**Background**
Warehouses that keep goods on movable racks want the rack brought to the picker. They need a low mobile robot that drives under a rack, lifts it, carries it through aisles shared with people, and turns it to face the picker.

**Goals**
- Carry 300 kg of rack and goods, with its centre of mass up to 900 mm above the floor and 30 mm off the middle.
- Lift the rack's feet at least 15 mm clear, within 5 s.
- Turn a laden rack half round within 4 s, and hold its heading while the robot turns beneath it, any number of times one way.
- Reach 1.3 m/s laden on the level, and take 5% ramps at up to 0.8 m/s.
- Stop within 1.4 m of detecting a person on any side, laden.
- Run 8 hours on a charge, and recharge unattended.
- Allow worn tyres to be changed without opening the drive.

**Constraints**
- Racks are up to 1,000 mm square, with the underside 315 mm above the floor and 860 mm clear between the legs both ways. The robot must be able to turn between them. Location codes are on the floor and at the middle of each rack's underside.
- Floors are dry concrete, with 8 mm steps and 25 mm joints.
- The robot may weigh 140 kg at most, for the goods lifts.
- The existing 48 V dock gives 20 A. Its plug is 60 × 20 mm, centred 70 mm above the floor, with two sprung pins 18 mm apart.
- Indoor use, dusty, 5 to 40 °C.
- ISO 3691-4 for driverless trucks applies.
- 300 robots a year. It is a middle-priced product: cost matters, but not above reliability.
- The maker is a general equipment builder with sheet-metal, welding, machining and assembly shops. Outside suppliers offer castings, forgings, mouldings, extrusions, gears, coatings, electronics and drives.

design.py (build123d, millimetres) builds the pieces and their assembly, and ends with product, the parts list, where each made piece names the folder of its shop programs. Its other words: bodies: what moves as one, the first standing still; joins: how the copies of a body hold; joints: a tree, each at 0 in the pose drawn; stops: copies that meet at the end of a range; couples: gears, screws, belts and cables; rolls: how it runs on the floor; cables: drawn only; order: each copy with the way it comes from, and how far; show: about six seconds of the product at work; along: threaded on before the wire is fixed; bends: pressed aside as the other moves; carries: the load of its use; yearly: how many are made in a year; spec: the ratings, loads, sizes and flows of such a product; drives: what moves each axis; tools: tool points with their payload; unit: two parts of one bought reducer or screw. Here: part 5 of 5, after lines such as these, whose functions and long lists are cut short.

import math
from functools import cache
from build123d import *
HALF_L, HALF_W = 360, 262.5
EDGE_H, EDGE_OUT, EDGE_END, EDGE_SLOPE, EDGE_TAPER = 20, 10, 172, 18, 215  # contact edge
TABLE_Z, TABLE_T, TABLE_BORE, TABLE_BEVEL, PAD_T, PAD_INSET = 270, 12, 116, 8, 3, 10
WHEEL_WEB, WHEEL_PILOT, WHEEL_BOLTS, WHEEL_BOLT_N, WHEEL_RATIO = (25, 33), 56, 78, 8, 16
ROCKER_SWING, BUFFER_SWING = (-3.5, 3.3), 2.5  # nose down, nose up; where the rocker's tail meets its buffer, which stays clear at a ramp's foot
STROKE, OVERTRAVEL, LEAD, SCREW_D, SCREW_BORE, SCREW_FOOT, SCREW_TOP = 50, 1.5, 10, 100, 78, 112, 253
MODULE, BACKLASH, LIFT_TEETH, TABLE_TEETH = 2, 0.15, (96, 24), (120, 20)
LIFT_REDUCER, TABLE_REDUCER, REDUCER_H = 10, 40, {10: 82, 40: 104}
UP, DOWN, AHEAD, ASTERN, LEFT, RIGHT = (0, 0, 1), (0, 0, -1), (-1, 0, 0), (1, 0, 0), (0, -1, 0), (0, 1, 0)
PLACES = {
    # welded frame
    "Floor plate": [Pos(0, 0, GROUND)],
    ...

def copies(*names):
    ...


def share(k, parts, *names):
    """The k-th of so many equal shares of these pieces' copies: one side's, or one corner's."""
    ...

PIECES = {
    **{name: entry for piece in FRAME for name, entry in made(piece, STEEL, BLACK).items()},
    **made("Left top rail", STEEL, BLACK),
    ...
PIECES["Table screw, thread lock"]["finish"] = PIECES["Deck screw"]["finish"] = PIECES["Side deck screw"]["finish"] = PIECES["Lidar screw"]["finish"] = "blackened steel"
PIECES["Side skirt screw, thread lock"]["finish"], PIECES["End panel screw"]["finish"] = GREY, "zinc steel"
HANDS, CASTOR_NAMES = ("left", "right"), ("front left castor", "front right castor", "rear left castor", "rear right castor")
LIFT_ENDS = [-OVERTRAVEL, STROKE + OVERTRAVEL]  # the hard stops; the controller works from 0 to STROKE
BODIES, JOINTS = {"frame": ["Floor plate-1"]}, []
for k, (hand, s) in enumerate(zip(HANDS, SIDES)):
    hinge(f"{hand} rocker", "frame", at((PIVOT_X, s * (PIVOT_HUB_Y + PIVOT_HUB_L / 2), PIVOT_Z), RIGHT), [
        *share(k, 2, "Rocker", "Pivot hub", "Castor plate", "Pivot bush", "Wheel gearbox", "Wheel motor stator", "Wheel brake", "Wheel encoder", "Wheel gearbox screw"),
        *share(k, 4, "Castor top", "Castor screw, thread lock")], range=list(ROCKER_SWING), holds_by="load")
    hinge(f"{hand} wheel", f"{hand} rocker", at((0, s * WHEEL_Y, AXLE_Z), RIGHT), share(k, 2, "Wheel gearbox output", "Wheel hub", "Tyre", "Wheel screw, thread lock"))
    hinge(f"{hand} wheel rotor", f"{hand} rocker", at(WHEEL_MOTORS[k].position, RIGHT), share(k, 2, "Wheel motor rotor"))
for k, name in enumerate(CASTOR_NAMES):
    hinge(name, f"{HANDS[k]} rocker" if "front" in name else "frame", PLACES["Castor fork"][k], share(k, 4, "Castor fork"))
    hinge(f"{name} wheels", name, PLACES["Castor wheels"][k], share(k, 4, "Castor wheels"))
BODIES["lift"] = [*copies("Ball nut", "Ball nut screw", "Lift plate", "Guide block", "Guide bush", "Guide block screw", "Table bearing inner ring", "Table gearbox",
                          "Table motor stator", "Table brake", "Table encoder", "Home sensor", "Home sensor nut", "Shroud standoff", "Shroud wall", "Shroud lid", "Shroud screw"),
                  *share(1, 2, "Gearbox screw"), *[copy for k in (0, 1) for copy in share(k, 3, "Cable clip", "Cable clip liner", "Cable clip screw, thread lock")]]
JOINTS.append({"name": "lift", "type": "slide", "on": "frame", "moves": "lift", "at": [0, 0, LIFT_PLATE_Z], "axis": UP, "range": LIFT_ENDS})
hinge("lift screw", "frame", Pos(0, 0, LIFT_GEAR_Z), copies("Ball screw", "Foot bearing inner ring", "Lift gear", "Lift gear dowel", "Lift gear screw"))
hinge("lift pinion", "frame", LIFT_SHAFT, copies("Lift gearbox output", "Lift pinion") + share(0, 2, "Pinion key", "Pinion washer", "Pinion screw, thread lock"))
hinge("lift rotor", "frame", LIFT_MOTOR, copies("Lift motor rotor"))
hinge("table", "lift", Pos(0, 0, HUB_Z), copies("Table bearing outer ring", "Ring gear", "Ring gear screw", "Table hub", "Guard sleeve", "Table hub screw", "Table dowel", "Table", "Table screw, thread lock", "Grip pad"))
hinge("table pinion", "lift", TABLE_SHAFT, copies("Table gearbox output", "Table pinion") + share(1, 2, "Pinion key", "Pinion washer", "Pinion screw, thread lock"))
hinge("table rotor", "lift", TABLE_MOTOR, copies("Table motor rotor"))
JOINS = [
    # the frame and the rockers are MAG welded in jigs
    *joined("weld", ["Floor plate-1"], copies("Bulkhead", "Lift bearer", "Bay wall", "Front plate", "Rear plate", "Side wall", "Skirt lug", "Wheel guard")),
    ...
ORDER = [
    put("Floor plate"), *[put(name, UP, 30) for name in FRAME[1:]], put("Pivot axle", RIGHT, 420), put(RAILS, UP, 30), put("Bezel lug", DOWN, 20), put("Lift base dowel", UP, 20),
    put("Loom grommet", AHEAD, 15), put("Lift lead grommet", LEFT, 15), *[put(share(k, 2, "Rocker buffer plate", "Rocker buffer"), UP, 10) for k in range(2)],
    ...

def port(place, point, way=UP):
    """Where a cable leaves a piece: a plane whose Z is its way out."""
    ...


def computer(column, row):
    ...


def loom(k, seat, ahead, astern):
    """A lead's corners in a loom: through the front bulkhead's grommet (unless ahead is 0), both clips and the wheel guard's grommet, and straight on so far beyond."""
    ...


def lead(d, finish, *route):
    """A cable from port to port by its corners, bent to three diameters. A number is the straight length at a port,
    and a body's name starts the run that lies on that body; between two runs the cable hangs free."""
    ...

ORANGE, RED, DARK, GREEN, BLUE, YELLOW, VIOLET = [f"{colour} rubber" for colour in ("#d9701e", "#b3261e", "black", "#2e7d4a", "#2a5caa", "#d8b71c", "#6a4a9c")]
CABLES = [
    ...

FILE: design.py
    # antenna
    lead(3, DARK, port(PLACES["Antenna"][1], (0, 0, 1)), 11, (-336, 127, 168), *loom(1, "right antenna", 19, 77), (255, 169, 174), 8, computer(0, 2)),
]

product = {
    "name": "Warehouse lifting mobile robot",
    "yearly": 300,
    "pieces": PIECES,
    "bodies": BODIES,
    "joins": JOINS,
    "joints": JOINTS,
    "stops": [{"joint": "lift", "at": LIFT_ENDS[0], "between": ["Guide block-1", "Lift base-1"]}, {"joint": "lift", "at": LIFT_ENDS[1], "between": ["Guide block-1", "End cap-1"]},
              *[{"joint": f"{hand} rocker", "at": swing, "between": [f"Rocker-{k + 1}", "Bulkhead-1"]} for k, hand in enumerate(HANDS) for swing in ROCKER_SWING]],
    "bends": [[f"Rocker buffer-{k + 1}", f"Rocker-{k + 1}"] for k in range(2)],
    "couples": [
        *[{"follows": f"{hand} wheel rotor", "drive": f"{hand} wheel", "ratio": WHEEL_RATIO, "between": share(k, 2, "Wheel motor rotor", "Wheel gearbox output"), "unit": True} for k, hand in enumerate(HANDS)],
        {"follows": "lift screw", "drive": "lift", "ratio": -360 / LEAD, "between": ["Ball screw-1", "Ball nut-1"], "unit": True},
        {"follows": "lift pinion", "drive": "lift screw", "ratio": -LIFT_TEETH[0] / LIFT_TEETH[1], "between": ["Lift pinion-1", "Lift gear-1"]},
        {"follows": "lift rotor", "drive": "lift pinion", "ratio": LIFT_REDUCER, "between": ["Lift motor rotor-1", "Lift gearbox output-1"], "unit": True},
        {"follows": "table pinion", "drive": "table", "ratio": -TABLE_TEETH[0] / TABLE_TEETH[1], "between": ["Table pinion-1", "Ring gear-1"]},
        {"follows": "table rotor", "drive": "table pinion", "ratio": TABLE_REDUCER, "between": ["Table motor rotor-1", "Table gearbox output-1"], "unit": True}],
    "drives": [
        *[{"joint": f"{hand} wheel", "by": share(k, 2, "Wheel motor stator", "Wheel motor rotor"), "rated": 19, "peak": 50, "speed": 1100, "brake": True} for k, hand in enumerate(HANDS)],
        {"joint": "lift", "by": copies("Lift motor stator", "Lift motor rotor"), "rated": 4800, "peak": 9600, "speed": 12, "brake": True},
        {"joint": "table", "by": copies("Table motor stator", "Table motor rotor"), "rated": 50, "peak": 100, "speed": 70, "brake": True}],
    "tools": [{"on": "Table-1", "at": [0, 0, TABLE_Z + TABLE_T], "payload_kg": 300}],
    "rolls": {"along": AHEAD, "wheels": [*[[f"{hand} wheel", f"Tyre-{k + 1}"] for k, hand in enumerate(HANDS)], *[[f"{name} wheels", f"Castor wheels-{k + 1}"] for k, name in enumerate(CASTOR_NAMES)]]},
    "cables": CABLES,
    "order": ORDER,
    "show": [{"move": {"roll": 400}, "seconds": 1.5}, {"move": {"lift": STROKE}, "seconds": 1.5}, {"move": {"table": 180}, "seconds": 2.5}, {"move": {"roll": 0}, "seconds": 1.5}, {"move": {"lift": 0}, "seconds": 1}],
    "carries": [{"on": copies("Grip pad"), "newtons": 2943}],
    "spec": {"size": [2 * (HALF_L + EDGE_OUT), 2 * (HALF_W + EDGE_OUT), TABLE_Z + TABLE_T + PAD_T], "grams": 125000, "volts": 51.2, "watts": 125, "run_hours": 8},
}
